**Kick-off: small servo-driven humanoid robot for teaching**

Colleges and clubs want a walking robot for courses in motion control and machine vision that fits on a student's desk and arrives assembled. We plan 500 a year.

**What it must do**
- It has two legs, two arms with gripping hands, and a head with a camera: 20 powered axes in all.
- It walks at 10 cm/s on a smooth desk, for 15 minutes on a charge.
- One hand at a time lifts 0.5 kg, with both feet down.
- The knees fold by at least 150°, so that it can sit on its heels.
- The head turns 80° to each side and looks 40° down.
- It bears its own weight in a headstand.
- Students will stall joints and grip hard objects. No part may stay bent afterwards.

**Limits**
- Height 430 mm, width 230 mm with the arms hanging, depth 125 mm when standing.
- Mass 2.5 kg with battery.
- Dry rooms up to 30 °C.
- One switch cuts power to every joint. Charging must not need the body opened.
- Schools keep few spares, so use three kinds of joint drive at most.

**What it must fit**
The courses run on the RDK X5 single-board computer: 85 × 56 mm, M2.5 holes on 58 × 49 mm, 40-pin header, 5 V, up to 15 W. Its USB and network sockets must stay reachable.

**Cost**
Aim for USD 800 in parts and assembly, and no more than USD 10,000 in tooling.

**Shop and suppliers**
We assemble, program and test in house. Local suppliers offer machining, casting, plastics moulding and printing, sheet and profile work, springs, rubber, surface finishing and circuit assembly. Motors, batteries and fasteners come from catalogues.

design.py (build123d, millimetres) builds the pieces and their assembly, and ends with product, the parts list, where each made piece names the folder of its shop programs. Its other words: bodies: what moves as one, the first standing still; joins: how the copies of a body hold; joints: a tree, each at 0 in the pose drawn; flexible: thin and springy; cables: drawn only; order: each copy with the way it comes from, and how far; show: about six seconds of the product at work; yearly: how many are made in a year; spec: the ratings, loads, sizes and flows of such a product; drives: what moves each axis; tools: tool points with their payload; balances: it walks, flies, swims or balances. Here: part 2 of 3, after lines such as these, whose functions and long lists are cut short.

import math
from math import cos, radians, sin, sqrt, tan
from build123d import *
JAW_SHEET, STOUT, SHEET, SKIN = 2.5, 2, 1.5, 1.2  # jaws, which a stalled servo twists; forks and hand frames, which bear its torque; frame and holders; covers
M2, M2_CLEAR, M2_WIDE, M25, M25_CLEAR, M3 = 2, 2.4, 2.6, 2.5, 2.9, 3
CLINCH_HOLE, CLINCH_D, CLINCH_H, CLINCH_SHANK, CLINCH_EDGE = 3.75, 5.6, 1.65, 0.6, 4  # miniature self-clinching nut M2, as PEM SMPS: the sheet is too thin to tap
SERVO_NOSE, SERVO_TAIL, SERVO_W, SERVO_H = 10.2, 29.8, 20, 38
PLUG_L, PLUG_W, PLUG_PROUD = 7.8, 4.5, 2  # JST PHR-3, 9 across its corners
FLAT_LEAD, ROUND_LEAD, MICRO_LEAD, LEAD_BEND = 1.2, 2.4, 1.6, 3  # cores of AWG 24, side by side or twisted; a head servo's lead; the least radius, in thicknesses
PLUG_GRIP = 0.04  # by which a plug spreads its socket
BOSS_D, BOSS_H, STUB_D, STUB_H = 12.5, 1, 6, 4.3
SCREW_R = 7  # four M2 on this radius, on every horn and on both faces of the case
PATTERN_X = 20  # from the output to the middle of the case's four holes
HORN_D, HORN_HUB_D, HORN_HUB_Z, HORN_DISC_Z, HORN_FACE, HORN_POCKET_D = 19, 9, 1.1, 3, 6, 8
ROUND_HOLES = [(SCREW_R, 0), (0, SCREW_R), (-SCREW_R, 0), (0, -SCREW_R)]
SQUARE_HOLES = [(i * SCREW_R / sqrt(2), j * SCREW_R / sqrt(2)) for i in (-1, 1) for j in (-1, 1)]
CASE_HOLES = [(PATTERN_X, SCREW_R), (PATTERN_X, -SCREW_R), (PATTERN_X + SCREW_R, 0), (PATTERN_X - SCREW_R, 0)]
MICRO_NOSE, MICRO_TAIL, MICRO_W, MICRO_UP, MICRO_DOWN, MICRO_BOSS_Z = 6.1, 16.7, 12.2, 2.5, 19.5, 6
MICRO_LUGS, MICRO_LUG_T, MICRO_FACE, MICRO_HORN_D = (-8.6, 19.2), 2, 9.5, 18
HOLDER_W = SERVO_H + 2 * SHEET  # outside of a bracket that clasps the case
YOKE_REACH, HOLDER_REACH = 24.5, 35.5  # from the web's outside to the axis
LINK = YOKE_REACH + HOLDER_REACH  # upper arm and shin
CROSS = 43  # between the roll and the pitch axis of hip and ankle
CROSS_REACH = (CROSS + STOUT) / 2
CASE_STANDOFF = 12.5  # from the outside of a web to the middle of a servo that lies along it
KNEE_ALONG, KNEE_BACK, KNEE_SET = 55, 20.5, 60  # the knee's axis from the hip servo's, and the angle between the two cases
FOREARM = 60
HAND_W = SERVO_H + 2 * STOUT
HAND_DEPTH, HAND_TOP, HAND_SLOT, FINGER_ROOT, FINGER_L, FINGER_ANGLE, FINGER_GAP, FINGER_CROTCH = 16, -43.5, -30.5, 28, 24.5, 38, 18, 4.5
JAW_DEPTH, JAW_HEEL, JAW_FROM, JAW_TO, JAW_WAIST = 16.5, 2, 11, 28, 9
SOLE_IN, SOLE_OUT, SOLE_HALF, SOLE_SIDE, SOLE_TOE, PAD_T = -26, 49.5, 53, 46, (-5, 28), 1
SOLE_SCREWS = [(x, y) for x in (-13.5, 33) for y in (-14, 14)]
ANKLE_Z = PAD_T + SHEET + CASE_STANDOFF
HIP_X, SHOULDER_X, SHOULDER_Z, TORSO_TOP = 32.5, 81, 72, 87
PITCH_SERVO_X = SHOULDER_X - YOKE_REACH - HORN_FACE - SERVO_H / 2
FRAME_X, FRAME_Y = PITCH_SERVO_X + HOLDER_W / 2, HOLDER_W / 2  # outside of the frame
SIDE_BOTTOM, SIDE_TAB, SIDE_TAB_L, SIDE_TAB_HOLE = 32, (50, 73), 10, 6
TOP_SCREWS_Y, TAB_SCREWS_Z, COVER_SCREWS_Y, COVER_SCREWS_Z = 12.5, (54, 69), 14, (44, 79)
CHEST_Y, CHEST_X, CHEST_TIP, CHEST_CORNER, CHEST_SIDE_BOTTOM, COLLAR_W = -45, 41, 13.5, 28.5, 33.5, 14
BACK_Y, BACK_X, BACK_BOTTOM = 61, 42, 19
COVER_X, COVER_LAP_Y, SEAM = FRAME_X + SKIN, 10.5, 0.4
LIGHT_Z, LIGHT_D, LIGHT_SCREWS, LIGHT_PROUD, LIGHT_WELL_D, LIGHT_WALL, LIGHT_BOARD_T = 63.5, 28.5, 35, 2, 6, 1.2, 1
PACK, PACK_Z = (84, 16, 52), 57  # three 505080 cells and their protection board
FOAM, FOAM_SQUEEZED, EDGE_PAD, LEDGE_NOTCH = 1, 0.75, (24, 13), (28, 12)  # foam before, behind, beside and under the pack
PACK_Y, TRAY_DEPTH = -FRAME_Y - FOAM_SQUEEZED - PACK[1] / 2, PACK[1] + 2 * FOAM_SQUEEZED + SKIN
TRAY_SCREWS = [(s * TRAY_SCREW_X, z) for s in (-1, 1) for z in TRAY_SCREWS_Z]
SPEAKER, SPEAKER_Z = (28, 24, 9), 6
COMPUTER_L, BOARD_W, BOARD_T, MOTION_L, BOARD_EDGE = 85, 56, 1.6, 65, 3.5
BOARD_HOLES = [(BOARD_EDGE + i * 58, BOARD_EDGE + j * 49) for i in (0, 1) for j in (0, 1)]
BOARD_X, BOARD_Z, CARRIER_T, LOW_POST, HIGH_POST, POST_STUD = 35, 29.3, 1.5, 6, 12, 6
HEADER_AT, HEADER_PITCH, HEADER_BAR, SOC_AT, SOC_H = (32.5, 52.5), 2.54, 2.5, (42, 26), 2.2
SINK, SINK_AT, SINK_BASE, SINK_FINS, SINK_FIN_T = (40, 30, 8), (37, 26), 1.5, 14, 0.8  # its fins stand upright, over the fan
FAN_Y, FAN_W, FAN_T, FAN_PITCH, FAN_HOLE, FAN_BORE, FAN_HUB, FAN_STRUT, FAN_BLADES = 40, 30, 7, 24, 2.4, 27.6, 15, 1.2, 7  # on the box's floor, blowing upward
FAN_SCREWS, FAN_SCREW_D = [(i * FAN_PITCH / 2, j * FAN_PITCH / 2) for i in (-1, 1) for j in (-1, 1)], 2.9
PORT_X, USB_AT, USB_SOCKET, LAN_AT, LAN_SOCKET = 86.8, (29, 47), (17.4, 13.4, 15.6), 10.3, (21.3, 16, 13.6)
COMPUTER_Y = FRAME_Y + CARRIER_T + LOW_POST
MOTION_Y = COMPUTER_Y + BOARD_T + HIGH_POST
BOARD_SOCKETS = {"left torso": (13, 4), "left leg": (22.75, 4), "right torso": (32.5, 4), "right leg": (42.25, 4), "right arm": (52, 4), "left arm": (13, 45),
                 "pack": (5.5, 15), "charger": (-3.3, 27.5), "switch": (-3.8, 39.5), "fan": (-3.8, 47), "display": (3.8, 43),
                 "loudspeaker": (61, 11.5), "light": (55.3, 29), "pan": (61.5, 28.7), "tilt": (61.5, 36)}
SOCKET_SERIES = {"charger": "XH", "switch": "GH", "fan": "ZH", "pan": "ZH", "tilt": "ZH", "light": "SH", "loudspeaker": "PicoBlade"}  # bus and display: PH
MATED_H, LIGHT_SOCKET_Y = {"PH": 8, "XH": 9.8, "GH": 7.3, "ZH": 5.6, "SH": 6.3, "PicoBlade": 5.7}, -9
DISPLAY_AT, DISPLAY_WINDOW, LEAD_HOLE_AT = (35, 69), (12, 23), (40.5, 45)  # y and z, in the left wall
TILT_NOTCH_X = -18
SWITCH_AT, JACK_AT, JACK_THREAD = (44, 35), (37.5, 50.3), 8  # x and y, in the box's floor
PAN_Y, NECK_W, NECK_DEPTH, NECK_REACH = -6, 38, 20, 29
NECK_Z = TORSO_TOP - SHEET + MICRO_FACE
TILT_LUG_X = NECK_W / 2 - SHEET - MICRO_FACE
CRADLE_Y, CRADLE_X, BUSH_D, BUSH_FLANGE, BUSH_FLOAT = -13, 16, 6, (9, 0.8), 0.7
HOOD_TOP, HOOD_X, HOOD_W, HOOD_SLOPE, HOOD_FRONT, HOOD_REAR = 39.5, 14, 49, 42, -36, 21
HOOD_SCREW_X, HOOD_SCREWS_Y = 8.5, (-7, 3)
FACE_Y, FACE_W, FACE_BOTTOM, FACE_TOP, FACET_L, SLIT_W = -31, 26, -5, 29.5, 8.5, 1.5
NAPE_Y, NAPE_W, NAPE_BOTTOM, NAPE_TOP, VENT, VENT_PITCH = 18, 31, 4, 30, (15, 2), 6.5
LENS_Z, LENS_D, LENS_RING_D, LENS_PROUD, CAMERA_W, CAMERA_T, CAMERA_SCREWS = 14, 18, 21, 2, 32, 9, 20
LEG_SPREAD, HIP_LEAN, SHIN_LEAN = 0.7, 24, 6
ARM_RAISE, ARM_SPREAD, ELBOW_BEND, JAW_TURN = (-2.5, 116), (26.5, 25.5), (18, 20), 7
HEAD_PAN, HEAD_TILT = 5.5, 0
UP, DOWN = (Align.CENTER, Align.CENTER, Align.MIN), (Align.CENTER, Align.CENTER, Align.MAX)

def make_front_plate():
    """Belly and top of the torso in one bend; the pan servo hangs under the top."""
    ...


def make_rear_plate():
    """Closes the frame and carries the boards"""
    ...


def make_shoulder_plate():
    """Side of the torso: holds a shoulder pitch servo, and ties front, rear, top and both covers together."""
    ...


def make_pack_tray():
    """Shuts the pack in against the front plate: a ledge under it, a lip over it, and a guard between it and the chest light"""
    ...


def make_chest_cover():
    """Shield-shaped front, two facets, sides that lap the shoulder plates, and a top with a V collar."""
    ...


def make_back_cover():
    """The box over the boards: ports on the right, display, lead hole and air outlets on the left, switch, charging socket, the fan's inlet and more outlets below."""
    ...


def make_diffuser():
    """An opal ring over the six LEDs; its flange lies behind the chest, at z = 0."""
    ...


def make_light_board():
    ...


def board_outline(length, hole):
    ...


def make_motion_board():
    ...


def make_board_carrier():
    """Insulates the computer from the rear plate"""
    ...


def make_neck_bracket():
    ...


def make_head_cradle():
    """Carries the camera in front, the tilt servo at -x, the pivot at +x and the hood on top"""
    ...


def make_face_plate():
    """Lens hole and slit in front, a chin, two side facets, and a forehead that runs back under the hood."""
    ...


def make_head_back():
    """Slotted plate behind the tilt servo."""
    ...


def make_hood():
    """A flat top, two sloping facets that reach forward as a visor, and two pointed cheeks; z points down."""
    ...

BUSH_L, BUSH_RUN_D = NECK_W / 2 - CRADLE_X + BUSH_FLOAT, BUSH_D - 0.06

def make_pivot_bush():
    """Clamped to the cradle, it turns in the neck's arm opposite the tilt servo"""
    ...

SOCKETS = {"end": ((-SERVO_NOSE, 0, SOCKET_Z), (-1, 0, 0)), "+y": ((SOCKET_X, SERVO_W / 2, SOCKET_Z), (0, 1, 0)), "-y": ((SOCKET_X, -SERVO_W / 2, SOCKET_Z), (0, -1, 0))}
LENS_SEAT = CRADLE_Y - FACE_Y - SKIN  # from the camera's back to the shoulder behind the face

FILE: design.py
def make_computer():
    """RDK X5 with its processor, memory, radio, 40-pin header and small sockets."""
    with BuildPart() as board:
        extrude(board_outline(COMPUTER_L, 2.7), BOARD_T)
        for at, size in ((SOC_AT, (16, 16, SOC_H)), ((44, 42), (15, 10, 1)), ((19, 21), (12, 12, 2)), ((5, 41), (11, 15, 6)), ((5.5, 27), (12, 6, 5)),
                         ((11.5, 3.2), (9, 7.4, 3.2)), ((26, 3.2), (9, 7.4, 3.2)), ((39, 2.5), (7.5, 5.5, 2.6)), ((49, 8), (4, 15, 1.2)), ((55, 8), (4, 15, 1.2)),
                         (HEADER_AT, (20 * HEADER_PITCH, 2 * HEADER_PITCH, HEADER_BAR))):
            with Locations((*at, BOARD_T)):
                Box(*size, align=UP)
        with Locations((*HEADER_AT, BOARD_T)), GridLocations(HEADER_PITCH, HEADER_PITCH, 20, 2):
            Box(0.64, 0.64, 8.5, align=UP)
    return board.part


def make_stacking_socket():
    """Takes the computer's 40-pin header; z = 0 is the underside of the motion board."""
    high = HIGH_POST - HEADER_BAR
    with BuildPart() as socket:
        Box(20 * HEADER_PITCH, 5, high, align=DOWN)
        with GridLocations(HEADER_PITCH, HEADER_PITCH, 20, 2):
            Box(0.6, 0.25, 3, align=UP)
            with Locations((0, 0, -high)):
                Box(0.9, 0.9, 6.5, align=UP, mode=Mode.SUBTRACT)
    return socket.part


USB_MOUTHS = (4, 11.8)


def make_usb_socket():
    """Two USB-A sockets, one above the other; the mouths lie at x = 0."""
    with BuildPart() as socket:
        Box(*USB_SOCKET, align=(Align.MAX, Align.CENTER, Align.MIN))
        with Locations(*[(0, 0, z) for z in USB_MOUTHS]):
            Box(9, 12, 4.5, align=(Align.MAX, Align.CENTER, Align.CENTER), mode=Mode.SUBTRACT)
    return socket.part


def make_network_socket():
    with BuildPart() as socket:  # RJ45
        Box(*LAN_SOCKET, align=(Align.MAX, Align.CENTER, Align.MIN))
        with Locations((0, 0, 8)):
            Box(14, 11.8, 7, align=(Align.MAX, Align.CENTER, Align.CENTER), mode=Mode.SUBTRACT)
        with Locations((0, 0, 3.5)):
            Box(14, 6, 3, align=(Align.MAX, Align.CENTER, Align.CENTER), mode=Mode.SUBTRACT)
    return socket.part


def make_heat_sink():
    with BuildPart() as sink:
        Box(*SINK[:2], SINK_BASE, align=UP)
        with GridLocations((SINK[0] - SINK_FIN_T) / (SINK_FINS - 1), 0, SINK_FINS, 1):
            Box(SINK_FIN_T, *SINK[1:], align=UP)
    return sink.part


def make_fan_frame():
    """Its inlet lies on z = 0; three struts at the outlet carry the motor."""
    with BuildPart() as frame:
        with BuildSketch():
            RectangleRounded(FAN_W, FAN_W, 2.5)
            Circle(FAN_BORE / 2, mode=Mode.SUBTRACT)
            with Locations(*FAN_SCREWS):
                Circle(FAN_HOLE / 2, mode=Mode.SUBTRACT)
        extrude(amount=FAN_T)
        with BuildSketch(Plane.XY.offset(FAN_T)):
            Circle(FAN_HUB / 2)
            with PolarLocations(FAN_W / 4, 3):
                Rectangle(FAN_W / 2 - 1, 2)
        extrude(amount=-FAN_STRUT)
    return frame.part


def make_fan_rotor():
    low, high = 0.8, FAN_T - FAN_STRUT - 0.2
    with BuildPart() as rotor:
        with Locations((0, 0, (low + high) / 2)):
            with PolarLocations(FAN_BORE / 2 - 4.2, FAN_BLADES):
                Box(6.8, 6.5, 0.6, rotation=(35, 0, 0))
            Cylinder(FAN_HUB / 2, high - low)
    return rotor.part


def make_camera_plug():
    """Angled USB-A plug; the socket's mouth lies at x = 0."""
    with BuildPart() as plug:
        with Locations((1.6, 0, 0)):
            Box(10.5, 16, 8, align=(Align.MIN, Align.CENTER, Align.CENTER))
        fillet(plug.edges().filter_by(Axis.X), 1.5)
        with Locations((-3, 0, 0)):
            Box(11, 12, 4.5 + PLUG_GRIP)
    return plug.part


def make_inline_plug():
    """The two halves of the pack's latching plug, mated."""
    with BuildPart() as plug:
        Box(19, 8, 6.5)
        with Locations((-3, 0, 0)):
            Box(11, 9.5, 8)
        with Locations((0, 0, 4)):
            Box(3, 4, 3)
        with Locations((1, 0, 5.5)):
            Box(10, 4, 1)
    return plug.part


def make_pack():
    with BuildPart() as pack:
        Box(*PACK)
        fillet(pack.edges().filter_by(Axis.Z), 2)
    return pack.part


def make_pack_pad():
    with BuildPart() as pad:
        Box(PACK[0] - 4, PACK[2] - 2, FOAM, align=UP)
    return pad.part


def make_edge_pad():
    with BuildPart() as pad:
        Box(*EDGE_PAD, FOAM, align=UP)
    return pad.part


def make_loudspeaker():
    with BuildPart() as speaker:
        Box(*SPEAKER, align=UP)
        fillet(speaker.edges().filter_by(Axis.Z), 3)
        with Locations((0, 0, SPEAKER[2])):
            Cone(4, SPEAKER[1] / 2 - 2, 2, align=DOWN, mode=Mode.SUBTRACT)
    return speaker.part


def make_display():
    """0.96 inch OLED module; its glass lies on z = 0."""
    with BuildPart() as display:
        Box(19, 26.7, 1.6, align=DOWN)
        with Locations((0, 0, -1.6)):
            Box(26, 27, 1.2, align=DOWN)
        with Locations((10, 0, -2.8)):
            Box(4.5, 10, 4.5, align=DOWN)
    return display.part


ROCKER_SWITCH_L = 15  # rim length, in front of the panel
ROCKER_SWITCH_W = 10.5  # rim width
ROCKER_SWITCH_RIM = 1.5  # rim thickness
ROCKER_SWITCH_CUT_L = 13.5  # cut-out length
ROCKER_SWITCH_CUT_W = 8.5  # cut-out width
ROCKER_SWITCH_PANEL_MIN = 0.8  # thinnest panel
ROCKER_SWITCH_PANEL_MAX = 2  # thickest panel
ROCKER_SWITCH_DEPTH = 10.5  # body depth behind the panel's front, without the tabs
ROCKER_SWITCH_TILT = 11  # tilt of the rocker to either side
ROCKER_SWITCH_TAB_W = 2.8  # width of the push-on tabs
ROCKER_SWITCH_TAB_L = 6  # length of the tabs
ROCKER_SWITCH_TABS = [[0, 0], [5, 0]]  # tabs' places, x and y


def make_rocker_switch_housing():
    with BuildPart() as housing:
        with Locations((0, 0, ROCKER_SWITCH_RIM / 2)):
            Box(ROCKER_SWITCH_L, ROCKER_SWITCH_W, ROCKER_SWITCH_RIM)
        fillet(housing.edges().filter_by(Axis.Z), 1)
        chamfer(housing.faces().sort_by(Axis.Z)[-1].edges(), 0.5)
        with Locations((0, 0, -ROCKER_SWITCH_DEPTH / 2)):
            Box(ROCKER_SWITCH_CUT_L - 0.3, ROCKER_SWITCH_CUT_W - 0.3, ROCKER_SWITCH_DEPTH)
        with BuildSketch(Plane.XZ):  # snap wedges at both ends; their slopes take every panel thickness
            end = ROCKER_SWITCH_CUT_L / 2 - 0.2
            Polygon((end, -ROCKER_SWITCH_PANEL_MIN), (end + 0.75, -ROCKER_SWITCH_PANEL_MAX - 0.4), (end, -ROCKER_SWITCH_DEPTH * 0.65), align=None)
            mirror(about=Plane.YZ)
        extrude(amount=ROCKER_SWITCH_CUT_W * 0.22, both=True)
        with Locations((0, 0, -2.5 - ROCKER_SWITCH_L / 10)):  # well for the rocker
            Box(ROCKER_SWITCH_CUT_L - 2.3, ROCKER_SWITCH_CUT_W - 1.7, ROCKER_SWITCH_L, align=(Align.CENTER, Align.CENTER, Align.MIN), mode=Mode.SUBTRACT)
        with Locations(Location((0, 0, ROCKER_SWITCH_RIM / 2), (90, 0, 0))):
            Cylinder(0.65, ROCKER_SWITCH_CUT_W - 0.8, mode=Mode.SUBTRACT)  # the rocker's pivots snap in here
        with Locations(*[(x, y, -ROCKER_SWITCH_DEPTH - ROCKER_SWITCH_TAB_L / 2) for x, y in ROCKER_SWITCH_TABS]):
            Box(0.8, ROCKER_SWITCH_TAB_W, ROCKER_SWITCH_TAB_L)
        with Locations(*[Location((x, y, -ROCKER_SWITCH_DEPTH - ROCKER_SWITCH_TAB_L * 0.6), (0, 90, 0)) for x, y in ROCKER_SWITCH_TABS]):
            Cylinder(ROCKER_SWITCH_TAB_W / 7, 2, mode=Mode.SUBTRACT)
    return housing.part


def make_rocker_switch_rocker():
    r, slope = ROCKER_SWITCH_CUT_L / 2 - 1.3, math.tan(math.radians(ROCKER_SWITCH_TILT))
    top = ROCKER_SWITCH_RIM / 2 + 0.3  # height of the V's bottom above the pivot
    with BuildPart() as level:
        with BuildSketch(Plane.XZ):
            Circle(r)
            Polygon((0, top), (r, top + r * slope), (r, -2), (-r, -2), (-r, top + r * slope), align=None, mode=Mode.INTERSECT)
        extrude(amount=ROCKER_SWITCH_CUT_W / 2 - 1, both=True)
        with Locations(Location((0, 0, 0), (90, 0, 0))):
            Cylinder(0.6, ROCKER_SWITCH_CUT_W - 0.9)
        with BuildSketch(Plane(Location((0.55 * r, 0, top + 0.55 * r * slope), (0, -ROCKER_SWITCH_TILT, 0)))):
            Rectangle(r * 0.4, 0.6)  # I: on
        extrude(amount=-0.2, mode=Mode.SUBTRACT)
        with BuildSketch(Plane(Location((-0.55 * r, 0, top + 0.55 * r * slope), (0, ROCKER_SWITCH_TILT, 0)))):
            Circle(r * 0.2)  # O: off
            Circle(r * 0.2 - 0.5, mode=Mode.SUBTRACT)
        extrude(amount=-0.2, mode=Mode.SUBTRACT)
    with BuildPart() as rocker:
        with Locations(Location((0, 0, ROCKER_SWITCH_RIM / 2), (0, -ROCKER_SWITCH_TILT, 0))):
            add(level.part)
    return rocker.part


RUBBER_GROMMET_HOLE = 10  # hole in the panel
RUBBER_GROMMET_T = 1  # panel thickness
RUBBER_GROMMET_BORE = 7  # bore, for the cable
RUBBER_GROMMET_OD = 14  # flange diameter
RUBBER_GROMMET_F = 2  # flange thickness, each side
RUBBER_GROMMET_H = 5  # height over all
RUBBER_GROMMET_SKIN = 0  # skin that closes the bore at the outer face, 0 if open


def make_rubber_grommet_grommet():
    with BuildPart() as grommet:
        with Locations((0, 0, RUBBER_GROMMET_F / 2), (0, 0, -RUBBER_GROMMET_T - RUBBER_GROMMET_F / 2)):
            Cylinder(RUBBER_GROMMET_OD / 2, RUBBER_GROMMET_F)
        fillet(grommet.edges(), 0.4 * RUBBER_GROMMET_F)
        with Locations((0, 0, -RUBBER_GROMMET_T / 2)):
            Cylinder(RUBBER_GROMMET_HOLE / 2, RUBBER_GROMMET_T)  # the groove that the panel sits in
        with Locations((0, 0, RUBBER_GROMMET_F - RUBBER_GROMMET_SKIN)):
            Cylinder(RUBBER_GROMMET_BORE / 2, RUBBER_GROMMET_H - RUBBER_GROMMET_SKIN, align=(Align.CENTER, Align.CENTER, Align.MAX), mode=Mode.SUBTRACT)
        rims = grommet.edges().filter_by(GeomType.CIRCLE).filter_by(lambda e: abs(e.radius - RUBBER_GROMMET_BORE / 2) < 0.01).sort_by(Axis.Z)
        fillet(rims[:1] if RUBBER_GROMMET_SKIN else rims, 0.2 * RUBBER_GROMMET_F)
    return grommet.part


def make_cable_tie():
    """Drawn round the pack's two leads, it stops on the grommet."""
    with BuildPart() as tie:
        with BuildSketch():
            SlotOverall(7.4, 4.6)
            with Locations((0, 3.3)):
                Rectangle(4.5, 3.5)
            SlotOverall(5.4, 2.6, mode=Mode.SUBTRACT)
        extrude(amount=2.5)
    return tie.part


def make_charging_socket():
    """Takes a 5.5 x 2.1 barrel plug, centre plus; its flange seats on z = 0."""
    with BuildPart() as socket:
        Cylinder(5, 2, align=UP)
        Cylinder(JACK_THREAD / 2, 8, align=DOWN)
        Cylinder(3.25, 13, align=DOWN)
        with Locations((0, 0, 2)):
            Cylinder(2.85, 10, align=DOWN, mode=Mode.SUBTRACT)
        Cylinder(1, 8, align=DOWN)
    return socket.part


def make_pan_screw(length, d=M2):
    """ISO 7045, and ISO 7049 for the fan"""
    head, high = {M2: (4, 1.6), M25: (5, 2.1), FAN_SCREW_D: (5.6, 2.4)}[d]
    with BuildPart() as screw:
        with BuildSketch(Plane.XZ):
            Polygon((0, -length), (0.38 * d, -length), (d / 2, 0.12 * d - length), (d / 2, 0), (head / 2, 0), (head / 2, 0.45 * high), (0.3 * head, high), (0, high), align=None)
        revolve(axis=Axis.Z)
    return screw.part


def make_countersunk_screw(length):
    """ISO 10642 M2"""
    with BuildPart() as screw:
        Cylinder(M2 / 2, length, align=DOWN)
        Cone(M2 / 2, 2.24, 1.24, align=DOWN)
    return screw.part


def make_horn_screw():
    """M3 x 6 with a flanged, cross-recessed head."""
    with BuildPart() as screw:
        with BuildSketch(Plane.XZ):
            Polygon((0, -6), (1.2, -6), (M3 / 2, -5.7), (M3 / 2, 0), (3.7, 0), (3.7, 0.5), (2.7, 0.5), (2.2, 1.6), (0, 1.6), align=None)
        revolve(axis=Axis.Z)
        with Locations((0, 0, 1.6)), PolarLocations(0, 2, angular_range=180):
            Box(3, 0.7, 1.2, align=DOWN, mode=Mode.SUBTRACT)
    return screw.part


def make_nut(d, flats, high):
    """ISO 4032 and ISO 4035"""
    with BuildPart() as nut:
        with BuildSketch():
            RegularPolygon(flats / 2, 6, major_radius=False)
            Circle(d / 2, mode=Mode.SUBTRACT)
        extrude(amount=high)
    return nut.part


def make_square_nut():
    """DIN 562 M2: a micro servo's case keeps it from turning, where no spanner reaches."""
    with BuildPart() as nut:
        Box(4, 4, 1.2, align=UP)
        Hole(M2 / 2)
    return nut.part


def make_clinch_nut():
    with BuildPart() as nut:
        Cylinder(CLINCH_D / 2, CLINCH_H, align=UP)
        Cylinder(CLINCH_HOLE / 2 + 0.03, CLINCH_SHANK, align=DOWN)
        Hole(M2 / 2)
    return nut.part


def make_standoff(length):
    """Hexagon standoff M2.5, male and female."""
    with BuildPart() as post:
        with BuildSketch():
            RegularPolygon(2.5, 6, major_radius=False)
        extrude(amount=length)
        Cylinder(M25 / 2, POST_STUD, align=DOWN)
        with Locations((0, 0, length)):
            Cylinder(M25 / 2, 5, align=DOWN, mode=Mode.SUBTRACT)
    return post.part


# ---------------------------------------------------------------- where each copy lies, in the order of assembly
X, Y, Z = Vector(1, 0, 0), Vector(0, 1, 0), Vector(0, 0, 1)
FLIP = Rot(180, 0, 0)
SIDES = {-1: "right", 1: "left"}
HIP_Z = ANKLE_Z + cos(radians(LEG_SPREAD)) * (2 * CROSS + LINK * cos(radians(SHIN_LEAN)) + KNEE_ALONG * cos(radians(HIP_LEAN)) + KNEE_BACK * sin(radians(HIP_LEAN)))
TORSO = Pos(0, 0, HIP_Z)
INLINE_PLUG = TORSO * Pos(77, 35, -7) * Rot(0, -8, 0)
LEAD_HOLE = TORSO * Location(Plane((COVER_X, *LEAD_HOLE_AT), x_dir=Z, z_dir=X))
COPIES, BODIES, FRAMES, SERVOS, JOINTS, DRIVES, JOINS = {}, {"torso": []}, {"torso": TORSO}, {}, [], [], []

TRAVEL = {"hip roll": (-27, 99), "hip pitch": (-112, 105), "knee": (-56, 171), "ankle pitch": (-106, 106), "ankle roll": (-65, 22),
          "shoulder pitch": (-60, 180), "shoulder roll": (-27, 207), "elbow": (-117, 103), "claw": (-36, 85), "pan": (-90, 90), "tilt": (-90, 45)}
# What must move aside before a joint has all of its travel; other meetings of distant links are the controller's to avoid.
MAKE_WAY = {"right hip roll": {"left hip roll": 35, "right shoulder roll": 90}, "left hip roll": {"right shoulder roll": 90, "right hip roll": 35}, "right elbow": {"right shoulder roll": 60}}


def axes(origin, x, z):
    return Location(Plane(origin, x_dir=x, z_dir=z))


def point(frame, at=(0, 0, 0)):
    return [round(c, 3) for c in (frame * Pos(*at)).position]


def heading(frame, way=Z):
    return [round(c, 5) for c in (frame * Pos(*way)).position - frame.position]


def copy(piece, body, place):
    COPIES.setdefault(piece, []).append(place)
    name = f"{piece}-{len(COPIES[piece])}"
    BODIES.setdefault(body, []).append(name)
    return name


def step(what, frame=None, way=Z, travel=60):
    what = [what] if isinstance(what, str) else what
    return {"put": what, "from": heading(frame, way), "travel": travel} if frame else {"put": what}


def group(name, steps, frame=None, way=Z, travel=60):
    return [{"group": name, "steps": steps}, step("@" + name, frame, way, travel)]


def screws(piece, body, face, spots, travel=12):
    """Screws or nuts on a face whose z points away from the work."""
    return step([copy(piece, body, face * Pos(x, y, 0)) for x, y in spots], face, Z, travel)


def clinch(sheet, body, face, spots):
    """Self-clinching nuts, pressed in after anodising from the side away from their screws."""
    pressing = screws("Clinch nut M2", body, face, spots, 5)
    JOINS.extend([nut, sheet, "press"] for nut in pressing["put"])
    return pressing


def hinge(name, on, moves, frame, way, posed, by, stall):
    """The makers give only the stall torque; a third of it is taken as rated. Both kinds turn 60 degrees in 0.1 s."""
    travel = [end - posed for end in TRAVEL[name.split(" ", 1)[1]]]
    JOINTS.append({"name": name, "type": "hinge", "on": on, "moves": moves, "at": point(frame), "axis": heading(frame, way), "range": travel,
                   **({"after": MAKE_WAY[name]} if name in MAKE_WAY else {})})
    DRIVES.append({"joint": name, "by": by, "rated": round(stall / 3, 2), "peak": stall, "speed": 600, "brake": False})


class BusServo:
    """A servo with its horns. case and horn: (body, place); the axis turns the one of them that lies further from the torso.
    sockets: where the bus comes in and, if it does, goes on."""

    def __init__(self, name, case, horn, case_moves, way, posed, sockets, idler=True):
        self.name, (self.body, self.place), (self.horn_body, self.horn_place) = name, case, horn
        top, bottom = (self.horn_place * turn * Pos(0, 0, SERVO_H / 2) for turn in (Pos(), FLIP))
        fixed = [copy(piece, self.body, self.place) for piece in ("Servo case", "Servo middle case", "Servo sockets")]
        output = copy("Servo output", self.horn_body, top)
        self.steps = [step([*fixed, output]), step(copy("Driven horn" if idler else "Shoulder horn", self.horn_body, top), top, Z, 8), screws("Horn screw", self.horn_body, top * Pos(0, 0, STUB_H), [(0, 0)])]
        if idler:
            self.steps += [step(copy("Idler horn", self.horn_body, bottom), bottom, Z, 8), screws("Idler screw", self.body, bottom * Pos(0, 0, STUB_H), [(0, 0)])]
        self.faces = [top, bottom] if idler else [top]
        bodies = (self.horn_body, self.body) if case_moves else (self.body, self.horn_body)
        hinge(name, *bodies, self.place, Z if Vector(heading(self.place)).dot(Vector(way)) > 0 else -Z, posed, [fixed[0], output], 2.94)
        self.plugs = []
        for at, out in (SOCKETS[k] for k in sockets):
            mouth = self.place * axes(at, Z, out)
            plug = copy("Bus plug", self.body, mouth)
            JOINS.append([plug, fixed[2], "press"])
            self.steps.append(step(plug, mouth, Z, 8))
            self.plugs.append((self.body, point(mouth, (0, 0, PLUG_PROUD)), Vector(heading(mouth))))
        SERVOS[name] = self

    def fit(self, way=-X, travel=60):
        """Built aside, then slid into its bracket; way is in the servo's own axes."""
        return group(self.name + " servo", self.steps, self.place, way, travel)

    def case_screws(self, holes, sides=(1, -1), width=HOLDER_W):
        return [screws("Screw M2x6", self.body, self.place * (Pos() if s > 0 else FLIP) * Pos(0, 0, width / 2), [(x, s * y) for x, y in holes]) for s in sides]

    def horn_screws(self, sheet=STOUT):
        return [screws("Screw M2x5", self.horn_body, face * Pos(0, 0, HORN_FACE + sheet), ROUND_HOLES) for face in self.faces]


def micro_servo(name, on, moves, case, horn, posed):
    """Returns the names of the unit and of its horn, and the step of the horn's centre screw."""
    unit = [copy("Micro servo case", *case), copy("Micro servo output", *horn)]
    hinge(name, on, moves, case[1], Z, posed, unit, 0.18)
    return unit, copy("Micro horn", *horn), screws("Black screw M2x4", horn[0], horn[1] * Pos(0, 0, MICRO_FACE), [(0, 0)])


def link(body, web):
    """A yoke and a holder, bolted web to web; the yoke's ears rise along web's z. The lead is put through their bores before the holder takes its servo."""
    return [step(copy("Yoke", body, web)), step(copy("Servo holder", body, web * FLIP), web, -Z, 30),
            screws("Screw M2x6", body, web * Pos(0, 0, STOUT), SQUARE_HOLES, 40), screws("Nut M2", body, web * FLIP * Pos(0, 0, SHEET), SQUARE_HOLES, 30)]


def leg(s):
    """Returns the hip roll servo and the steps that build the leg."""
    side, out, plus, minus = SIDES[s], X * s, *("+y", "-y")[::s]
    hip = TORSO * Pos(s * HIP_X, 0, 0) * Rot(0, -s * LEG_SPREAD, 0)
    thigh = hip * Pos(0, 0, -CROSS) * Rot(-HIP_LEAN, 0, 0)
    knee = thigh * Pos(0, KNEE_BACK, -KNEE_ALONG)
    shin = knee * Rot(HIP_LEAN + SHIN_LEAN, 0, 0)
    ankle = shin * Pos(0, 0, -LINK) * Rot(-SHIN_LEAN, 0, 0)
    foot = ankle * Pos(0, 0, -CROSS) * Rot(0, s * LEG_SPREAD, 0)
    hip_b, thigh_b, shin_b, ankle_b, foot_b = names = [f"{side} {part}" for part in ("hip", "thigh", "shin", "ankle", "foot")]
    FRAMES.update(zip(names, (hip, thigh, shin, ankle, foot)))
    o = (0, 0, 0)
    hip_roll = BusServo(f"{side} hip roll", ("torso", TORSO * axes((s * HIP_X, 0, 0), Z, -Y)), (hip_b, hip * axes(o, Z, -Y)), False, -Y * s, LEG_SPREAD, (plus,))
    hip_pitch = BusServo(f"{side} hip pitch", (thigh_b, thigh * axes(o, -Z, out)), (hip_b, hip * axes((0, 0, -CROSS), Z, out)), True, -X, HIP_LEAN, ("end", plus))
    knee_servo = BusServo(f"{side} knee", (thigh_b, knee * Rot(KNEE_SET, 0, 0) * axes(o, Z, out)), (shin_b, shin * axes(o, Z, out)), False, X, HIP_LEAN + SHIN_LEAN, (minus, "end"))
    ankle_pitch = BusServo(f"{side} ankle pitch", (shin_b, shin * axes((0, 0, -LINK), Z, out)), (ankle_b, ankle * axes(o, Z, out)), False, -X, SHIN_LEAN, (minus, "end"))
    ankle_roll = BusServo(f"{side} ankle roll", (foot_b, foot * axes(o, out, -Y)), (ankle_b, ankle * axes((0, 0, -CROSS), Z, -Y)), True, -Y * s, -LEG_SPREAD, ("end",))
    mount = foot * axes((0, 0, -CASE_STANDOFF), out, Z)
    sole_place = mount * Pos(0, 0, -SHEET)
    sole, pad = copy("Sole", foot_b, sole_place), copy("Sole pad", foot_b, sole_place * Pos(0, 0, -PAD_T))
    JOINS.append([pad, sole, "glue"])
    shin_steps = [*link(shin_b, shin * Pos(0, 0, -YOKE_REACH)), *ankle_pitch.fit(), *ankle_pitch.case_screws(CASE_HOLES[:3])]
    back = Vector(0, cos(radians(KNEE_SET)), sin(radians(KNEE_SET)))
    thigh_steps = [step(copy("Thigh channel", thigh_b, thigh * axes((0, -CASE_STANDOFF, 0), X, Y))), *hip_pitch.fit(Y * s), *knee_servo.fit(),
                   *hip_pitch.case_screws(CASE_HOLES[:3]), *knee_servo.case_screws(CASE_HOLES[:3])]
    bracket = copy("Foot mount", foot_b, mount)
    steps = [step(bracket), clinch(bracket, foot_b, mount * Pos(0, 0, SHEET), SOLE_SCREWS), *ankle_roll.fit(Y * s), *ankle_roll.case_screws([(PATTERN_X + SCREW_R, 0), (PATTERN_X, -s * SCREW_R)]),
             step(copy("Cross bracket", ankle_b, ankle * Pos(0, 0, -CROSS_REACH) * Rot(0, 0, 90)), ankle), *ankle_roll.horn_screws(),
             *group(shin_b, shin_steps, ankle), *ankle_pitch.horn_screws(),
             *group(thigh_b, thigh_steps, shin), *knee_servo.horn_screws(),
             step(copy("Cross bracket", hip_b, hip * Pos(0, 0, -CROSS_REACH)), hip), *hip_pitch.horn_screws(),
             step(sole, foot, -Z, 20), screws("Countersunk screw M2x5", foot_b, sole_place * FLIP, SOLE_SCREWS), step(pad, foot, -Z, 10)]
    return hip_roll, [*group(f"{side} leg", steps, hip, -Z), *hip_roll.horn_screws()]


def arm(s):
    """Returns the shoulder pitch servo and the steps that build and hang the arm."""
    side, out, k, plus, minus = SIDES[s], X * s, s > 0, *("+y", "-y")[::s]
    shoulder = TORSO * Pos(s * SHOULDER_X, 0, SHOULDER_Z) * Rot(-ARM_RAISE[k], 0, 0)
    upper = shoulder * Rot(0, -s * ARM_SPREAD[k], 0)
    fore = upper * Pos(0, 0, -LINK) * Rot(0, s * ELBOW_BEND[k], 0)
    jaw = fore * Pos(0, 0, -FOREARM) * Rot(0, -s * JAW_TURN, 0)
    shoulder_b, upper_b, fore_b, jaw_b = names = [f"{side} {part}" for part in ("shoulder", "upper arm", "forearm", "jaw")]
    FRAMES.update(zip(names, (shoulder, upper, fore, jaw)))
    o = (0, 0, 0)
    pitch = BusServo(f"{side} shoulder pitch", ("torso", TORSO * axes((s * PITCH_SERVO_X, 0, SHOULDER_Z), -Z, out)),
                     (shoulder_b, shoulder * axes((s * (PITCH_SERVO_X - SHOULDER_X), 0, 0), Y + Z, out)), False, -X, ARM_RAISE[k], (plus, minus), idler=False)
    front = Vector(heading(shoulder, -Y * s))
    roll = BusServo(f"{side} shoulder roll", (upper_b, upper * axes(o, -Z, -Y)), (shoulder_b, shoulder * axes(o, Z, -Y)), True, front, ARM_SPREAD[k], ("end", minus))
    elbow = BusServo(f"{side} elbow", (fore_b, fore * axes(o, -Z, -Y)), (upper_b, upper * axes((0, 0, -LINK), Z, -Y)), True, front, -ELBOW_BEND[k], ("end", minus))
    claw = BusServo(f"{side} claw", (fore_b, fore * axes((0, 0, -FOREARM), Z, -Y)), (jaw_b, jaw * axes(o, Z, -Y)), False, -front, 0, (plus,))
    hand = [step(copy("Hand frame", fore_b, fore * axes((s * HAND_DEPTH, 0, -FOREARM), Y * s, -out))), *elbow.fit(-Y * s), *claw.fit(Y * s),
            *elbow.case_screws(CASE_HOLES[:2], width=HAND_W), *claw.case_screws(CASE_HOLES[:2], width=HAND_W),
            step(copy("Jaw", jaw_b, jaw * axes((-s * JAW_DEPTH, 0, 0), -Y * s, out)), jaw, -out), *claw.horn_screws(JAW_SHEET)]
    limb = [*link(upper_b, upper * axes((0, 0, -HOLDER_REACH), Y, -Z)), *roll.fit(), *roll.case_screws(CASE_HOLES[:3]), *group(f"{side} hand", hand, upper, -Z), *elbow.horn_screws()]
    yoke = copy("Yoke", shoulder_b, shoulder * axes((-s * YOKE_REACH, 0, 0), Y, out))
    return pitch, [step(yoke, shoulder, out), *pitch.horn_screws(), *group(f"{side} arm", limb, shoulder, out), *roll.horn_screws()]


def head():
    """Returns the steps that hang the pan servo in the torso, and those that build the head on it."""
    neck = TORSO * Pos(0, PAN_Y, NECK_Z) * Rot(0, 0, HEAD_PAN)
    skull = neck * Pos(0, 0, NECK_REACH) * Rot(HEAD_TILT, 0, 0)
    FRAMES.update(neck=neck, head=skull)
    pan_case, pan_horn = TORSO * axes((0, PAN_Y, TORSO_TOP - SHEET), Y, Z), neck * Pos(0, 0, -MICRO_FACE)
    tilt_case, tilt_horn = skull * axes((TILT_LUG_X, 0, 0), Z, X), neck * axes((TILT_LUG_X, 0, NECK_REACH), Y + Z, X)
    pan, pan_disc, pan_screw = micro_servo("head pan", "torso", "neck", ("torso", pan_case), ("neck", pan_horn), HEAD_PAN)
    tilt, tilt_disc, tilt_screw = micro_servo("head tilt", "neck", "head", ("head", tilt_case), ("neck", tilt_horn), HEAD_TILT)
    lugs = [(x, 0) for x in MICRO_LUGS]
    cradle, eye, bush = skull * axes((0, CRADLE_Y, 0), -X, Y), skull * axes((0, CRADLE_Y, LENS_Z), X, -Y), skull * axes((-CRADLE_X, 0, 0), Y, -X)
    frame, under = copy("Head cradle", "head", cradle), FLIP * Pos(0, 0, MICRO_LUG_T)
    inner = [step(frame), clinch(frame, "head", cradle * axes((0, HOOD_TOP - 2 * SKIN - SHEET, 0), X, -Y), [(s * HOOD_SCREW_X, y - CRADLE_Y) for s in (-1, 1) for y in HOOD_SCREWS_Y]),
             clinch(frame, "head", bush * FLIP * Pos(0, 0, SHEET), [(0, 0)]), step([copy("Camera", "head", eye), copy("Camera glass", "head", eye)], eye, Z, 20),
             screws("Screw M2x6", "head", eye * FLIP * Pos(0, 0, SHEET), [(0, s * CAMERA_SCREWS / 2) for s in (-1, 1)], 30),
             step(tilt, skull, Y, 30), screws("Black screw M2x5", "head", tilt_case * Pos(0, 0, SHEET), lugs), screws("Square nut M2", "head", tilt_case * under, lugs, 4), step(tilt_disc, tilt_case, Z, 10)]
    return [step(pan, TORSO, -Z, 110), screws("Screw M2x5", "torso", pan_case * Pos(0, 0, SHEET), lugs), screws("Square nut M2", "torso", pan_case * under, lugs, 4)], [
        step(pan_disc, neck, Z, 10), pan_screw, step(copy("Neck bracket", "neck", neck), neck, Z, 20),
        screws("Black screw M2x4", "neck", neck * Pos(0, 0, SHEET), ROUND_HOLES, 45), *group("head", inner, neck), tilt_screw,
        screws("Black screw M2x4", "neck", tilt_horn * Pos(0, 0, MICRO_FACE + SHEET), ROUND_HOLES),
        step(copy("Pivot bush", "head", bush), bush, Z, 10), screws("Black screw M2x8", "head", bush * Pos(0, 0, BUSH_L + BUSH_FLANGE[1]), [(0, 0)]),
        step(copy("Face plate", "head", skull * axes((0, FACE_Y, 0), -X, Y)), skull, -Y, 40), step(copy("Lens ring", "head", eye * Pos(0, 0, LENS_SEAT + SKIN)), eye, Z, 10),
        step(copy("Head back", "head", skull * axes((0, NAPE_Y, 0), X, -Y)), skull, Y, 30), step(copy("Hood", "head", skull * axes((0, 0, HOOD_TOP), -X, -Z)), skull),
        screws("Black screw M2x6", "head", skull * Pos(0, 0, HOOD_TOP), [(s * HOOD_SCREW_X, y) for s in (-1, 1) for y in HOOD_SCREWS_Y])]


def deck(y):
    return TORSO * axes((BOARD_X, y, BOARD_Z), -X, Y)

def electronics():
    """The stack in the back box."""
    top = deck(COMPUTER_Y + BOARD_T)
    computer = [copy("Computer", "torso", deck(COMPUTER_Y)), *[copy("USB socket", "torso", top * Pos(PORT_X, y, 0)) for y in USB_AT], copy("Network socket", "torso", top * Pos(PORT_X, LAN_AT, 0))]
    sink = copy("Heat sink", "torso", top * Pos(*SINK_AT, SOC_H))
    board, header = copy("Motion board", "torso", deck(MOTION_Y)), copy("Stacking socket", "torso", deck(MOTION_Y) * Pos(*HEADER_AT, 0))
    JOINS.extend([[header, board, "solder"], *[[socket, computer[0], "solder"] for socket in computer[1:]], [sink, computer[0], "glue"]])
    return [step(computer, top, Z, 20), step(sink, top, Z, 20), screws("High standoff", "torso", top, BOARD_HOLES, 25),
            *group("motion board", [step(board), step(header, top, -Z, 10)], top, Z, 25), screws("Screw M2.5x6", "torso", deck(MOTION_Y + BOARD_T), BOARD_HOLES, 20)]


def battery():
    """The pack is laid in its padded tray, and the tray is screwed to the front plate."""
    face, plate = TORSO * axes((0, -FRAME_Y - TRAY_DEPTH, 0), -X, Y), TORSO * axes((0, -FRAME_Y, 0), X, -Y)
    tray, pack = copy("Pack tray", "torso", face), copy("Battery pack", "torso", TORSO * Pos(0, PACK_Y, PACK_Z))
    before, behind = copy("Pack pad", "torso", face * Pos(0, PACK_Z, SKIN)), copy("Pack pad", "torso", plate * Pos(0, PACK_Z, 0))
    under = [copy("Edge pad", "torso", TORSO * Pos(s * (LEDGE_NOTCH[0] / 2 + 1 + EDGE_PAD[0] / 2), PACK_Y - 0.5, PACK_Z - PACK[2] / 2 - FOAM)) for s in SIDES]
    beside = [copy("Edge pad", "torso", TORSO * axes((s * PACK[0] / 2, PACK_Y - 0.5, PACK_Z), Z, X * s)) for s in SIDES]
    JOINS.extend([[behind, "Front plate-1", "glue"], *[[pad, tray, "glue"] for pad in (before, *under, *beside)]])
    return [step(behind, TORSO, -Y, 20), *group("pack", [step(tray), step(before, TORSO, Y, 30), step(under + beside, TORSO, Y, 30), step(pack, TORSO, Y, 30)], TORSO, -Y, 30),
            screws("Screw M2x5", "torso", plate * Pos(0, 0, SKIN), TRAY_SCREWS, 25)]


def covers():
    chest, back = TORSO * axes((0, CHEST_Y, 0), -X, Y), TORSO * axes((0, BACK_Y, 0), X, -Y)
    light = TORSO * axes((0, CHEST_Y + SKIN, LIGHT_Z), X, -Y)
    board, ears = light * Pos(0, 0, -LIGHT_WALL - LIGHT_BOARD_T), [(s * LIGHT_SCREWS / 2, 0) for s in (-1, 1)]
    front = [step(copy("Chest cover", "torso", chest)), step(copy("Diffuser", "torso", light), light, -Z, 45), step(copy("Light board", "torso", board), light, -Z, 45),
             screws("Black screw M2x5", "torso", light * Pos(0, 0, SKIN), ears), screws("Nut M2", "torso", board * FLIP, ears, 40)]
    switch = TORSO * axes((*SWITCH_AT, BACK_BOTTOM), Y, -Z)
    pivot, throw = Pos(0, 0, ROCKER_SWITCH_RIM / 2), 2 * ROCKER_SWITCH_TILT
    housing, rocker = copy("Switch housing", "torso", switch), copy("Switch rocker", "rocker", switch * pivot * Rot(0, throw, 0) * pivot.inverse())  # switched on
    JOINTS.append({"name": "main switch", "type": "hinge", "on": "torso", "moves": "rocker", "at": point(switch * pivot), "axis": heading(switch, Y),
                   "range": [-throw, 0], "holds_by": [rocker, housing]})  # by the switch's own over-centre spring
    box, display = copy("Back cover", "torso", back), copy("Display", "torso", TORSO * axes((FRAME_X, *DISPLAY_AT), -Y, X))
    plug = copy("Camera plug", "torso", TORSO * axes((BOARD_X - PORT_X, COMPUTER_Y + BOARD_T + USB_MOUTHS[1], BOARD_Z + USB_AT[1]), -X, Y))
    JOINS.extend([[housing, box, "snap"], [display, box, "glue"], [plug, "USB socket-2", "press"]])  # the display by foam tape round its window
    jack = TORSO * axes((*JACK_AT, BACK_BOTTOM), X, -Z)
    fan = TORSO * Pos(0, FAN_Y, BACK_BOTTOM + SKIN)
    JOINTS.append({"name": "fan", "type": "hinge", "on": "torso", "moves": "fan rotor", "at": point(fan), "axis": heading(fan)})
    rear = [step(box), step([copy("Fan frame", "torso", fan), copy("Fan rotor", "fan rotor", fan)], TORSO, -Y, 45), screws("Fan screw", "torso", fan * FLIP * Pos(0, 0, SKIN), FAN_SCREWS),
            step(copy("Charging socket", "torso", jack), jack, Z, 20), screws("Thin nut M8", "torso", jack * FLIP * Pos(0, 0, SKIN), [(0, 0)], 15),
            step([housing, rocker], switch, Z, 25), step(display, TORSO, -Y, 45), step(copy("Grommet", "torso", LEAD_HOLE * Pos(0, 0, (RUBBER_GROMMET_T - SKIN) / 2)), LEAD_HOLE, Z, 10),
            {"put": [copy("Cable tie", "torso", LEAD_HOLE * Pos(0, 0, -SKIN - RUBBER_GROMMET_F - 2.5))], "in_place": "tied"}]
    sides = [screws("Screw M2x5", "torso", TORSO * axes((s * COVER_X, 0, 0), Y * s, X * s), [(j * COVER_SCREWS_Y, z) for j in (-1, 1) for z in COVER_SCREWS_Z]) for s in SIDES]
    return [*group("chest", front, TORSO, -Y), *group("back box", rear, TORSO, Y), *sides, step(plug, TORSO, -X, 20)]


def robot():
    front, rear = TORSO * axes((0, -FRAME_Y, 0), -X, Y), TORSO * axes((0, FRAME_Y, 0), X, -Y)
    belly = copy("Front plate", "torso", front)
    order = [step(belly), clinch(belly, "torso", front * Pos(0, 0, SHEET), TRAY_SCREWS)]
    legs, arms, (pan_servo, head_steps) = {s: leg(s) for s in SIDES}, {s: arm(s) for s in SIDES}, head()
    speaker = copy("Loudspeaker", "torso", front * Pos(0, SPEAKER_Z, SHEET))
    JOINS.append([speaker, "Front plate-1", "glue"])
    order += [*pan_servo, step(speaker, TORSO, Y)]
    for s in SIDES:
        pitch, plate = arms[s][0], TORSO * axes((s * FRAME_X, 0, 0), -Y * s, -X * s)
        side = copy("Shoulder plate", "torso", plate)
        nuts = [clinch(side, "torso", plate * Pos(0, 0, SHEET), [(j * COVER_SCREWS_Y, z) for j in (-1, 1) for z in COVER_SCREWS_Z]),
                clinch(side, "torso", plate * axes((0, TORSO_TOP - 2 * SHEET, 0), X, -Y), [(j * TOP_SCREWS_Y, SIDE_TAB_HOLE) for j in (-1, 1)]),
                *[clinch(side, "torso", plate * axes((j * (SERVO_H / 2 - SHEET), 0, 0), -Y * j, -X * j), [(-j * z, SIDE_TAB_HOLE) for z in TAB_SCREWS_Z]) for j in (-1, 1)]]
        order += group(f"{SIDES[s]} shoulder", [step(side), *nuts, *pitch.fit(-Z), *pitch.case_screws(CASE_HOLES[:3], (1,))], TORSO, Y)
        order += [*legs[s][0].fit(-Z), *legs[s][0].case_screws(CASE_HOLES[:3], (1,))]
    tabs = [(s * (FRAME_X - SIDE_TAB_HOLE), -z) for s in SIDES for z in TAB_SCREWS_Z]
    posts = [step(copy("Rear plate", "torso", rear)), step(copy("Board carrier", "torso", deck(FRAME_Y)), TORSO, Y, 20), screws("Low standoff", "torso", deck(FRAME_Y + CARRIER_T), BOARD_HOLES),
             screws("Nut M2.5", "torso", deck(FRAME_Y - SHEET) * FLIP, [(x, -y) for x, y in BOARD_HOLES])]
    order += [screws("Screw M2x5", "torso", TORSO * Pos(0, 0, TORSO_TOP), [(s * (FRAME_X - SIDE_TAB_HOLE), j * TOP_SCREWS_Y) for s in SIDES for j in (-1, 1)]),
              screws("Screw M2x5", "torso", front * FLIP, tabs),
              *group("rear plate", posts, TORSO, Y, 20), screws("Screw M2x5", "torso", rear * FLIP, tabs)]
    for s in SIDES:
        order += legs[s][0].case_screws(CASE_HOLES[:3], (-1,))
    order += [*legs[-1][1], *legs[1][1], *electronics(), *battery(), *covers(), *arms[-1][1], *arms[1][1], *head_steps]
    return order + [step(copy("Inline plug", "torso", INLINE_PLUG), TORSO, -Y, 80)]


ORDER = robot()


# ---------------------------------------------------------------- cables
POLES = {1: "#e8452a plastic", -1: "black plastic"}


def via(body, *spots, s=1):
    """Points of a cable's way in a body's own axes; s = -1 mirrors them to the right side."""
    return [(body, point(FRAMES[body], (s * x, y, z)), None) for x, y, z in spots]


def terminal(body, at, out):
    return body, point(FRAMES[body], at), Vector(heading(FRAMES[body], out))


def cable(d, finish, *way):
    """The first and last point carry the direction out of their terminals; the others, if they carry none, follow their neighbours."""
    at = [Vector(p[1]) for p in way]
    between = [((c - b).normalized() + (b - a).normalized()) if p[2] is None else p[2] for a, b, c, p in zip(at, at[1:], at[2:], way[1:])]
    return {"d": d, "finish": finish, "through": [[p[0], p[1], [round(c, 3) for c in v.normalized()]] for p, v in zip(way, [way[0][2], *between, -way[-1][2]])]}


def board_socket(name):
    x, y = BOARD_SOCKETS[name]
    return Vector(BOARD_X - x, MOTION_Y + BOARD_T + MATED_H[SOCKET_SERIES.get(name, "PH")], BOARD_Z + y)


# The leads of the motion board: thickness, heading after the first bend (0 is down, 90 to the left) and way. Most run round the lower edge of the stack,
# along one side of the fan and through the rear plate's window
BOARD_LEADS = {
    "left leg": (ROUND_LEAD, 45, [(21.5, 56, 24), (24, 48, 22), (21, 37, 23), (18, 24, 22.5)]),
    "right leg": (ROUND_LEAD, -45, [(-16.5, 56, 24.5), (-19.5, 47, 23), (-18, 37, 22.5), (-17, 24, 22)]),
    "left torso": (FLAT_LEAD, 0, [(21.5, 52, 25.5), (18, 40, 26.5), (16.5, 25, 28)]),
    "right torso": (FLAT_LEAD, -40, [(-5, 54, 28.5), (-13, 49, 29), (-16.5, 39, 27), (-16, 25, 27)]),
    "left arm": (ROUND_LEAD, 125, [(36, 57, 82), (44, 51, 83), (47, 42.5, 81.5), (46.5, 30, 80.5), (48, 22.5, 87.5)]),
    "right arm": (ROUND_LEAD, -55, [(-28, 55.5, 25.5), (-29, 49, 23.5), (-24, 38, 26), (-20, 24.5, 27), (-19.5, 13, 29), (-24, 5, 33.5), (-35, 1, 35), (-43.5, 2.5, 32.5), (-49, 8, 25)]),
    "pan": (MICRO_LEAD, -30, [(-30.5, 54, 45), (-30.5, 52, 32), (-28, 42, 27), (-21, 28, 24), (-14, 17, 25), (-6, 3, 33), (-2, -12, 50), (0, -17.5, 63.5)]),
    "tilt": (MICRO_LEAD, -45, [(-32.5, 53, 48), (-33.5, 51, 32), (-33, 40, 27), (-27, 29, 26.5), (-20, 25, 33), (-19, 25, 45), (-19, 23.5, 68)]),
    "light": (FLAT_LEAD, 45, [(-8, 55, 46), (-2, 56, 38), (6, 57.5, 28), (14.5, 56, 22), (17, 45, 21.5), (16, 27.5, 21.5), (9, 14, 23), (2, -4, 24), (0, -20, 25), (0, -35, 26), (0, -41, 32),
        (0, -40.5, 44)]),
    "loudspeaker": (FLAT_LEAD, -15, [(-27, 51, 29), (-22.5, 40, 28), (-18, 27, 24.5), (-10, 14, 24), (-4, -4, 25), (-2.5, -12.5, 23.5)]),
    "display": (FLAT_LEAD, 60, [(42, 53, 63), (46.5, 44, 60), (42.5, 34, 61.5), (38, 28, 65.5), (39.5, 25.5, 68)]),
}


def from_board(name):
    d, angle, way = BOARD_LEADS[name]
    socket, aside = board_socket(name), (-Z).rotate(Axis.Y, -angle)
    return [terminal("torso", socket, Y), terminal("torso", socket + (Y + aside) * LEAD_BEND * d, aside), *via("torso", *way)]


def bus(d, *way):
    return cable(d, "black plastic", *way)


def twin(*way, d=0.8):
    """A red and a black core, side by side."""
    middle = cable(d, None, *way)["through"]
    return [{"d": d, "finish": finish, "through": [[body, point(Pos(Vector(at) + Vector(on).cross(X + Y - Z).normalized() * k * d / 2)), on] for body, at, on in middle]}
            for k, finish in POLES.items()]


def limb_cables(s):
    """Where a bracket sweeps along a servo at the end of its travel, the lead is flat and lies on the case."""
    side = SIDES[s]
    into, onward = ({name.split(" ", 1)[1]: servo.plugs[k] for name, servo in SERVOS.items() if name.startswith(side)} for k in (0, -1))
    on = lambda part, *spots: via(f"{side} {part}" if part != "torso" else part, *spots, s=s)
    if s > 0:
        to_arm = [*on("torso", (52.5, 25, 94.5), (59, 37.5, 93), (63, 50, 81), (66, 52, 66), (70, 43, 59)), *on("shoulder", (-7, 2, 32), (-5.5, 8.5, 24)), *on("upper arm", (1, 11.5, 17.5))]
    else:
        to_arm = [*on("torso", (54, 13, 18), (63, 17, 15.5), (76, 21, 21), (81.5, 25, 33), (74, 29, 45)), *on("shoulder", (-14, 32, -12), (-14, 32, 2), (-13, 28, 13), (-10.5, 18, 17.5))]
    return [
        bus(ROUND_LEAD, *from_board(f"{side} leg"), *on("torso", (15.5, 13.5, 19), (14, 8.5, 9), (14.5, 9, -2)), *on("hip", (-17, 16, -10), (-17.5, 26.5, -10.5), (-18, 36.5, -9),
            (-16.5, 46, -13), (-14.5, 47, -21.5), (-14.5, 38, -27.5), (-14.5, 27, -26.5), (-13.5, 13, -25.5)), into["hip pitch"]),
        bus(FLAT_LEAD, onward["hip pitch"], *on("thigh", (-13, 16, -8.5), (-14.5, 14.5, -15.5), (-13, 11, -22.5), (-13.5, 11, -27), (-17.5, 9.5, -33.5), (-18.5, 12, -36),
            (-14.5, 21.5, -37)), into["knee"]),
        bus(FLAT_LEAD, onward["knee"], *on("thigh", (-9.5, 35, -62.5)), *on("shin", (2, 16, -10), (9, 11, -15), (6, 2.5, -17), (1.5, -0.5, -21), (0, 1, -25.5), (-0.5, 5, -28), (0, 10, -30),
            (0.5, 12.5, -34), (1, 13.5, -44), (-3.5, 16, -51), (-10, 16, -53.5)), into["ankle pitch"]),
        bus(ROUND_LEAD, onward["ankle pitch"], *on("ankle", (-10, 5.5, -18.5), (-2.5, 15.5, -17), (9.5, 16, -12), (13, 4, -13), (6.5, -1.5, -17.5), (-2.5, 3, -24)),
            *on("foot", (-8, 7, 17.5), (-19, 12.5, 15), (-22, 13.5, 9), (-19.5, 12.5, 2.5)), into["ankle roll"]),
        bus(FLAT_LEAD, *from_board(f"{side} torso"), *on("torso", (15, 16, 30), (15, 14.5, 42), (17, 16.5, 56), (18.5, 16.5, 63)), into["shoulder pitch"]),
        bus(FLAT_LEAD, onward["shoulder pitch"], *on("torso", (18.5, -16.5, 63), (17, -15.5, 52), (13, -8, 36), (11, 4, 22), (12, 11, 11), (16, 12, 7)), into["hip roll"]),
        bus(ROUND_LEAD, *from_board(f"{side} arm"), *to_arm, into["shoulder roll"]),
        bus(FLAT_LEAD, onward["shoulder roll"], *on("upper arm", (-16, 9.5, -7), (-14.5, 3.5, -11.5), (-11.5, 1, -17), (-11, 0, -22), (-11, -0.5, -28), (-8.5, 0, -31.5), (0.5, 0.5, -33.5),
            (2.5, -0.5, -37.5), (-2, -4.5, -43), (-4, -12.5, -43.5), (3, -15.5, -43), (7.5, -7, -44), (7, 1.5, -43.5), (5, 9, -43.5)), into["elbow"]),
        bus(FLAT_LEAD, onward["elbow"], *on("forearm", (-16, 9.5, -7), (-15, 4, -10.5), (-11.5, 2, -17), (-11, 2, -24), (-11, 1.5, -41.5), (-11.5, 0.5, -47.5), (-15, 2.5, -53.5),
            (-16, 9.5, -54.5)), into["claw"]),
    ]


# Plus and minus: from the pack to the inline plug, from there to the grommet, from the board to the rocker, and from the board to the charging socket
CORES = {
    1: ([(10.5, -26.5, 24.5), (11.5, -18, 21.5), (17, -8.5, 27), (24, -4, 32.5), (36, -1.5, 34), (45, 2, 31), (50, 12, 21.5), (51, 23.5, 15.5), (53, 29.5, 6), (58.5, 33, -7)],
        [(95, 34, 2), (102, 33, 17), (104, 35.5, 34.5), (96, 38, 50), (74.5, 40.5, 52.5), (61, 40.5, 47)],
        [(41.5, 55, 67.5), (45, 53, 60), (47.5, 45, 53.5), (45.5, 37.5, 49.5), (43.5, 38.5, 41)], [(39, 58, 55), (38.5, 57, 44), (37.5, 53.5, 37)]),
    -1: ([(7.5, -26, 24), (8.5, -17.5, 22), (13, -8, 27.5), (24, -1, 33), (36, 1.5, 34.5), (44.5, 5.5, 30.5), (47, 13, 22), (48, 23, 15), (50.5, 32.5, 6.5), (58.5, 35, -4)],
         [(97, 35, 0), (101.5, 36.5, 17), (101, 36, 35), (94, 38, 48), (75, 40.5, 49.5), (61, 40.5, 44)],
         [(41, 55.5, 65.5), (43, 53.5, 59.5), (45, 44.5, 53.5), (45, 35, 50), (44, 35, 41)], [(37.5, 58, 52.5), (36.5, 57, 44), (37.5, 50, 37)]),
}


def torso_cables():
    on = lambda *spots: via("torso", *spots)
    end = lambda at, out: terminal("torso", at, out)
    plug = lambda x, z: ("torso", point(INLINE_PLUG, (x, 0, z)), Vector(heading(INLINE_PLUG, X if x > 0 else -X)))
    usb = (BOARD_X - PORT_X - 7, COMPUTER_Y + BOARD_T + USB_MOUTHS[1], BOARD_Z + USB_AT[1] + 8)
    cables = [
        cable(3.5, "black rubber", terminal("head", (-2, CRADLE_Y - CAMERA_T / 2, LENS_Z - CAMERA_W / 2), -Z), *via("head", (-3, -15, -10), (-7, -6, -15)),
              *on((-13, 10, 109), (-21, 22, 113), (-31, 28, 123), (-43, 28, 136), (-54, 28, 150), (-56.5, 30, 160), (-52, 33, 164), (-45.5, 36, 157), (-43.5, 37, 143), (-44.5, 38, 125), (-49, 40, 108), (-55.5, 41, 94)), end(usb, Z)),
        cable(MICRO_LEAD, "orange plastic", *from_board("tilt"), *on((TILT_NOTCH_X, 23, 83), (TILT_NOTCH_X, 23, 89)),
              *via("neck", (-16, 33, 5), (-15, 30, 15), (-15, 19, 13)), *via("head", (-12, 12, -17), (-9, 3, -14)), terminal("head", (-9, 0, -MICRO_NOSE), -Z)),
        cable(MICRO_LEAD, "orange plastic", *from_board("pan"), end((0, PAN_Y - MICRO_NOSE, TORSO_TOP - SHEET - MICRO_DOWN + 2), -Y)),
        bus(FLAT_LEAD, *from_board("light"), end((0, CHEST_Y + SKIN + LIGHT_WALL + LIGHT_BOARD_T + 0.9, LIGHT_Z + LIGHT_SOCKET_Y - 2.5), -Z)),
        *twin(*from_board("loudspeaker"), end((0, -FRAME_Y + SHEET + SPEAKER[2] / 2, SPEAKER_Z + SPEAKER[1] / 2), Z)),
        bus(FLAT_LEAD, *from_board("display"), end((FRAME_X - 7.3, DISPLAY_AT[0] - 10, DISPLAY_AT[1]), -X)),
        *twin(end((FAN_W / 2, FAN_Y - FAN_PITCH / 2, BACK_BOTTOM + FAN_T), X), *on((19, 28, 26.5), (30, 27, 27.5), (38.5, 26, 34), (40.5, 26, 48), (43, 30, 66), (46, 38, 76),
            (47, 50, 78), (42, 53, 77)), end(board_socket("fan"), Y)),
    ]
    for k, finish in POLES.items():
        to_plug, to_grommet, to_rocker, to_jack = CORES[k]
        grommet = [end((COVER_X + out, LEAD_HOLE_AT[0], LEAD_HOLE_AT[1] + 1.4 * k), -X) for out in (2, -4.5)]
        cables += [
            cable(2.6, finish, end((9 + 1.5 * k, PACK_Y, PACK_Z - PACK[2] / 2), -Z), *on(*to_plug), plug(-9.5, -1.5 * k)),
            cable(2.6, finish, plug(9.5, 1.5 * k), *on(*to_grommet), *grommet, end((41.5, 43.7, 44.6 + 2 * k), Y - X), end(board_socket("pack") + (4.5, -4, 2.54 * k), X)),
            cable(1.2, finish, end(board_socket("switch") + Z * 0.6 * k, Y), *on(*to_rocker), end((SWITCH_AT[0], SWITCH_AT[1] + 2.5 + 2.5 * k, BACK_BOTTOM + 16.5), Z)),
            cable(1.5, finish, end(board_socket("charger") + Z * 1.25 * k, Y), *on(*to_jack), end((JACK_AT[0], JACK_AT[1] + 1.8 * k, BACK_BOTTOM + 13), Z)),
        ]
    return cables


def pose(seconds, **moves):
    return {"move": {name.replace("_", " "): angle for name, angle in moves.items()}, "seconds": seconds}


def stride(side, lift):
    return {f"{side}_hip_pitch": 40 * lift, f"{side}_knee": 75 * lift, f"{side}_ankle_pitch": 35 * lift}


SHOW = [
    {"light": True, "seconds": 0.3},
    pose(0.9, head_pan=40, head_tilt=-15, left_shoulder_pitch=40, left_shoulder_roll=25, left_elbow=45, left_claw=60),
    pose(0.6, left_elbow=-45, left_shoulder_roll=0),
    pose(1.0, head_pan=-50, head_tilt=25, left_shoulder_pitch=-110, left_elbow=0, left_claw=0, right_shoulder_pitch=80, right_shoulder_roll=-15, right_elbow=-25, right_claw=70),
    pose(0.5, right_claw=10),
    pose(0.7, head_pan=0, head_tilt=0, right_shoulder_pitch=110, **stride("left", 1)),
    pose(0.5, **stride("left", 0)),
    pose(0.6, left_shoulder_pitch=-60, **stride("right", 1), right_hip_roll=18, right_ankle_roll=-18),
    pose(0.5, **stride("right", 0), right_hip_roll=0, right_ankle_roll=0),
    pose(0.6, **stride("left", 0.5), left_hip_roll=22, left_ankle_roll=-22),
    pose(0.8, **stride("left", 0), left_hip_roll=0, left_ankle_roll=0, left_shoulder_pitch=0, right_shoulder_pitch=0, right_shoulder_roll=0, right_elbow=0, right_claw=0),
]


def placed(name, piece):
    return [place * piece for place in COPIES[name]]


if __name__ == "__main__":
    assembly = Compound(children=[
        *placed("Front plate", make_front_plate()),  # Front plate
        *placed("Rear plate", make_rear_plate()),  # Rear plate
        *placed("Shoulder plate", make_shoulder_plate()),  # Shoulder plate
        *placed("Pack tray", make_pack_tray()),  # Pack tray
        *placed("Chest cover", make_chest_cover()),  # Chest cover
        *placed("Back cover", make_back_cover()),  # Back cover
        *placed("Diffuser", make_diffuser()),  # Diffuser
        *placed("Light board", make_light_board()),  # Light board
        *placed("Motion board", make_motion_board()),  # Motion board
        *placed("Board carrier", make_board_carrier()),  # Board carrier
        *placed("Neck bracket", make_neck_bracket()),  # Neck bracket
        *placed("Head cradle", make_head_cradle()),  # Head cradle
        *placed("Face plate", make_face_plate()),  # Face plate
        *placed("Head back", make_head_back()),  # Head back
        *placed("Hood", make_hood()),  # Hood
        *placed("Pivot bush", make_pivot_bush()),  # Pivot bush
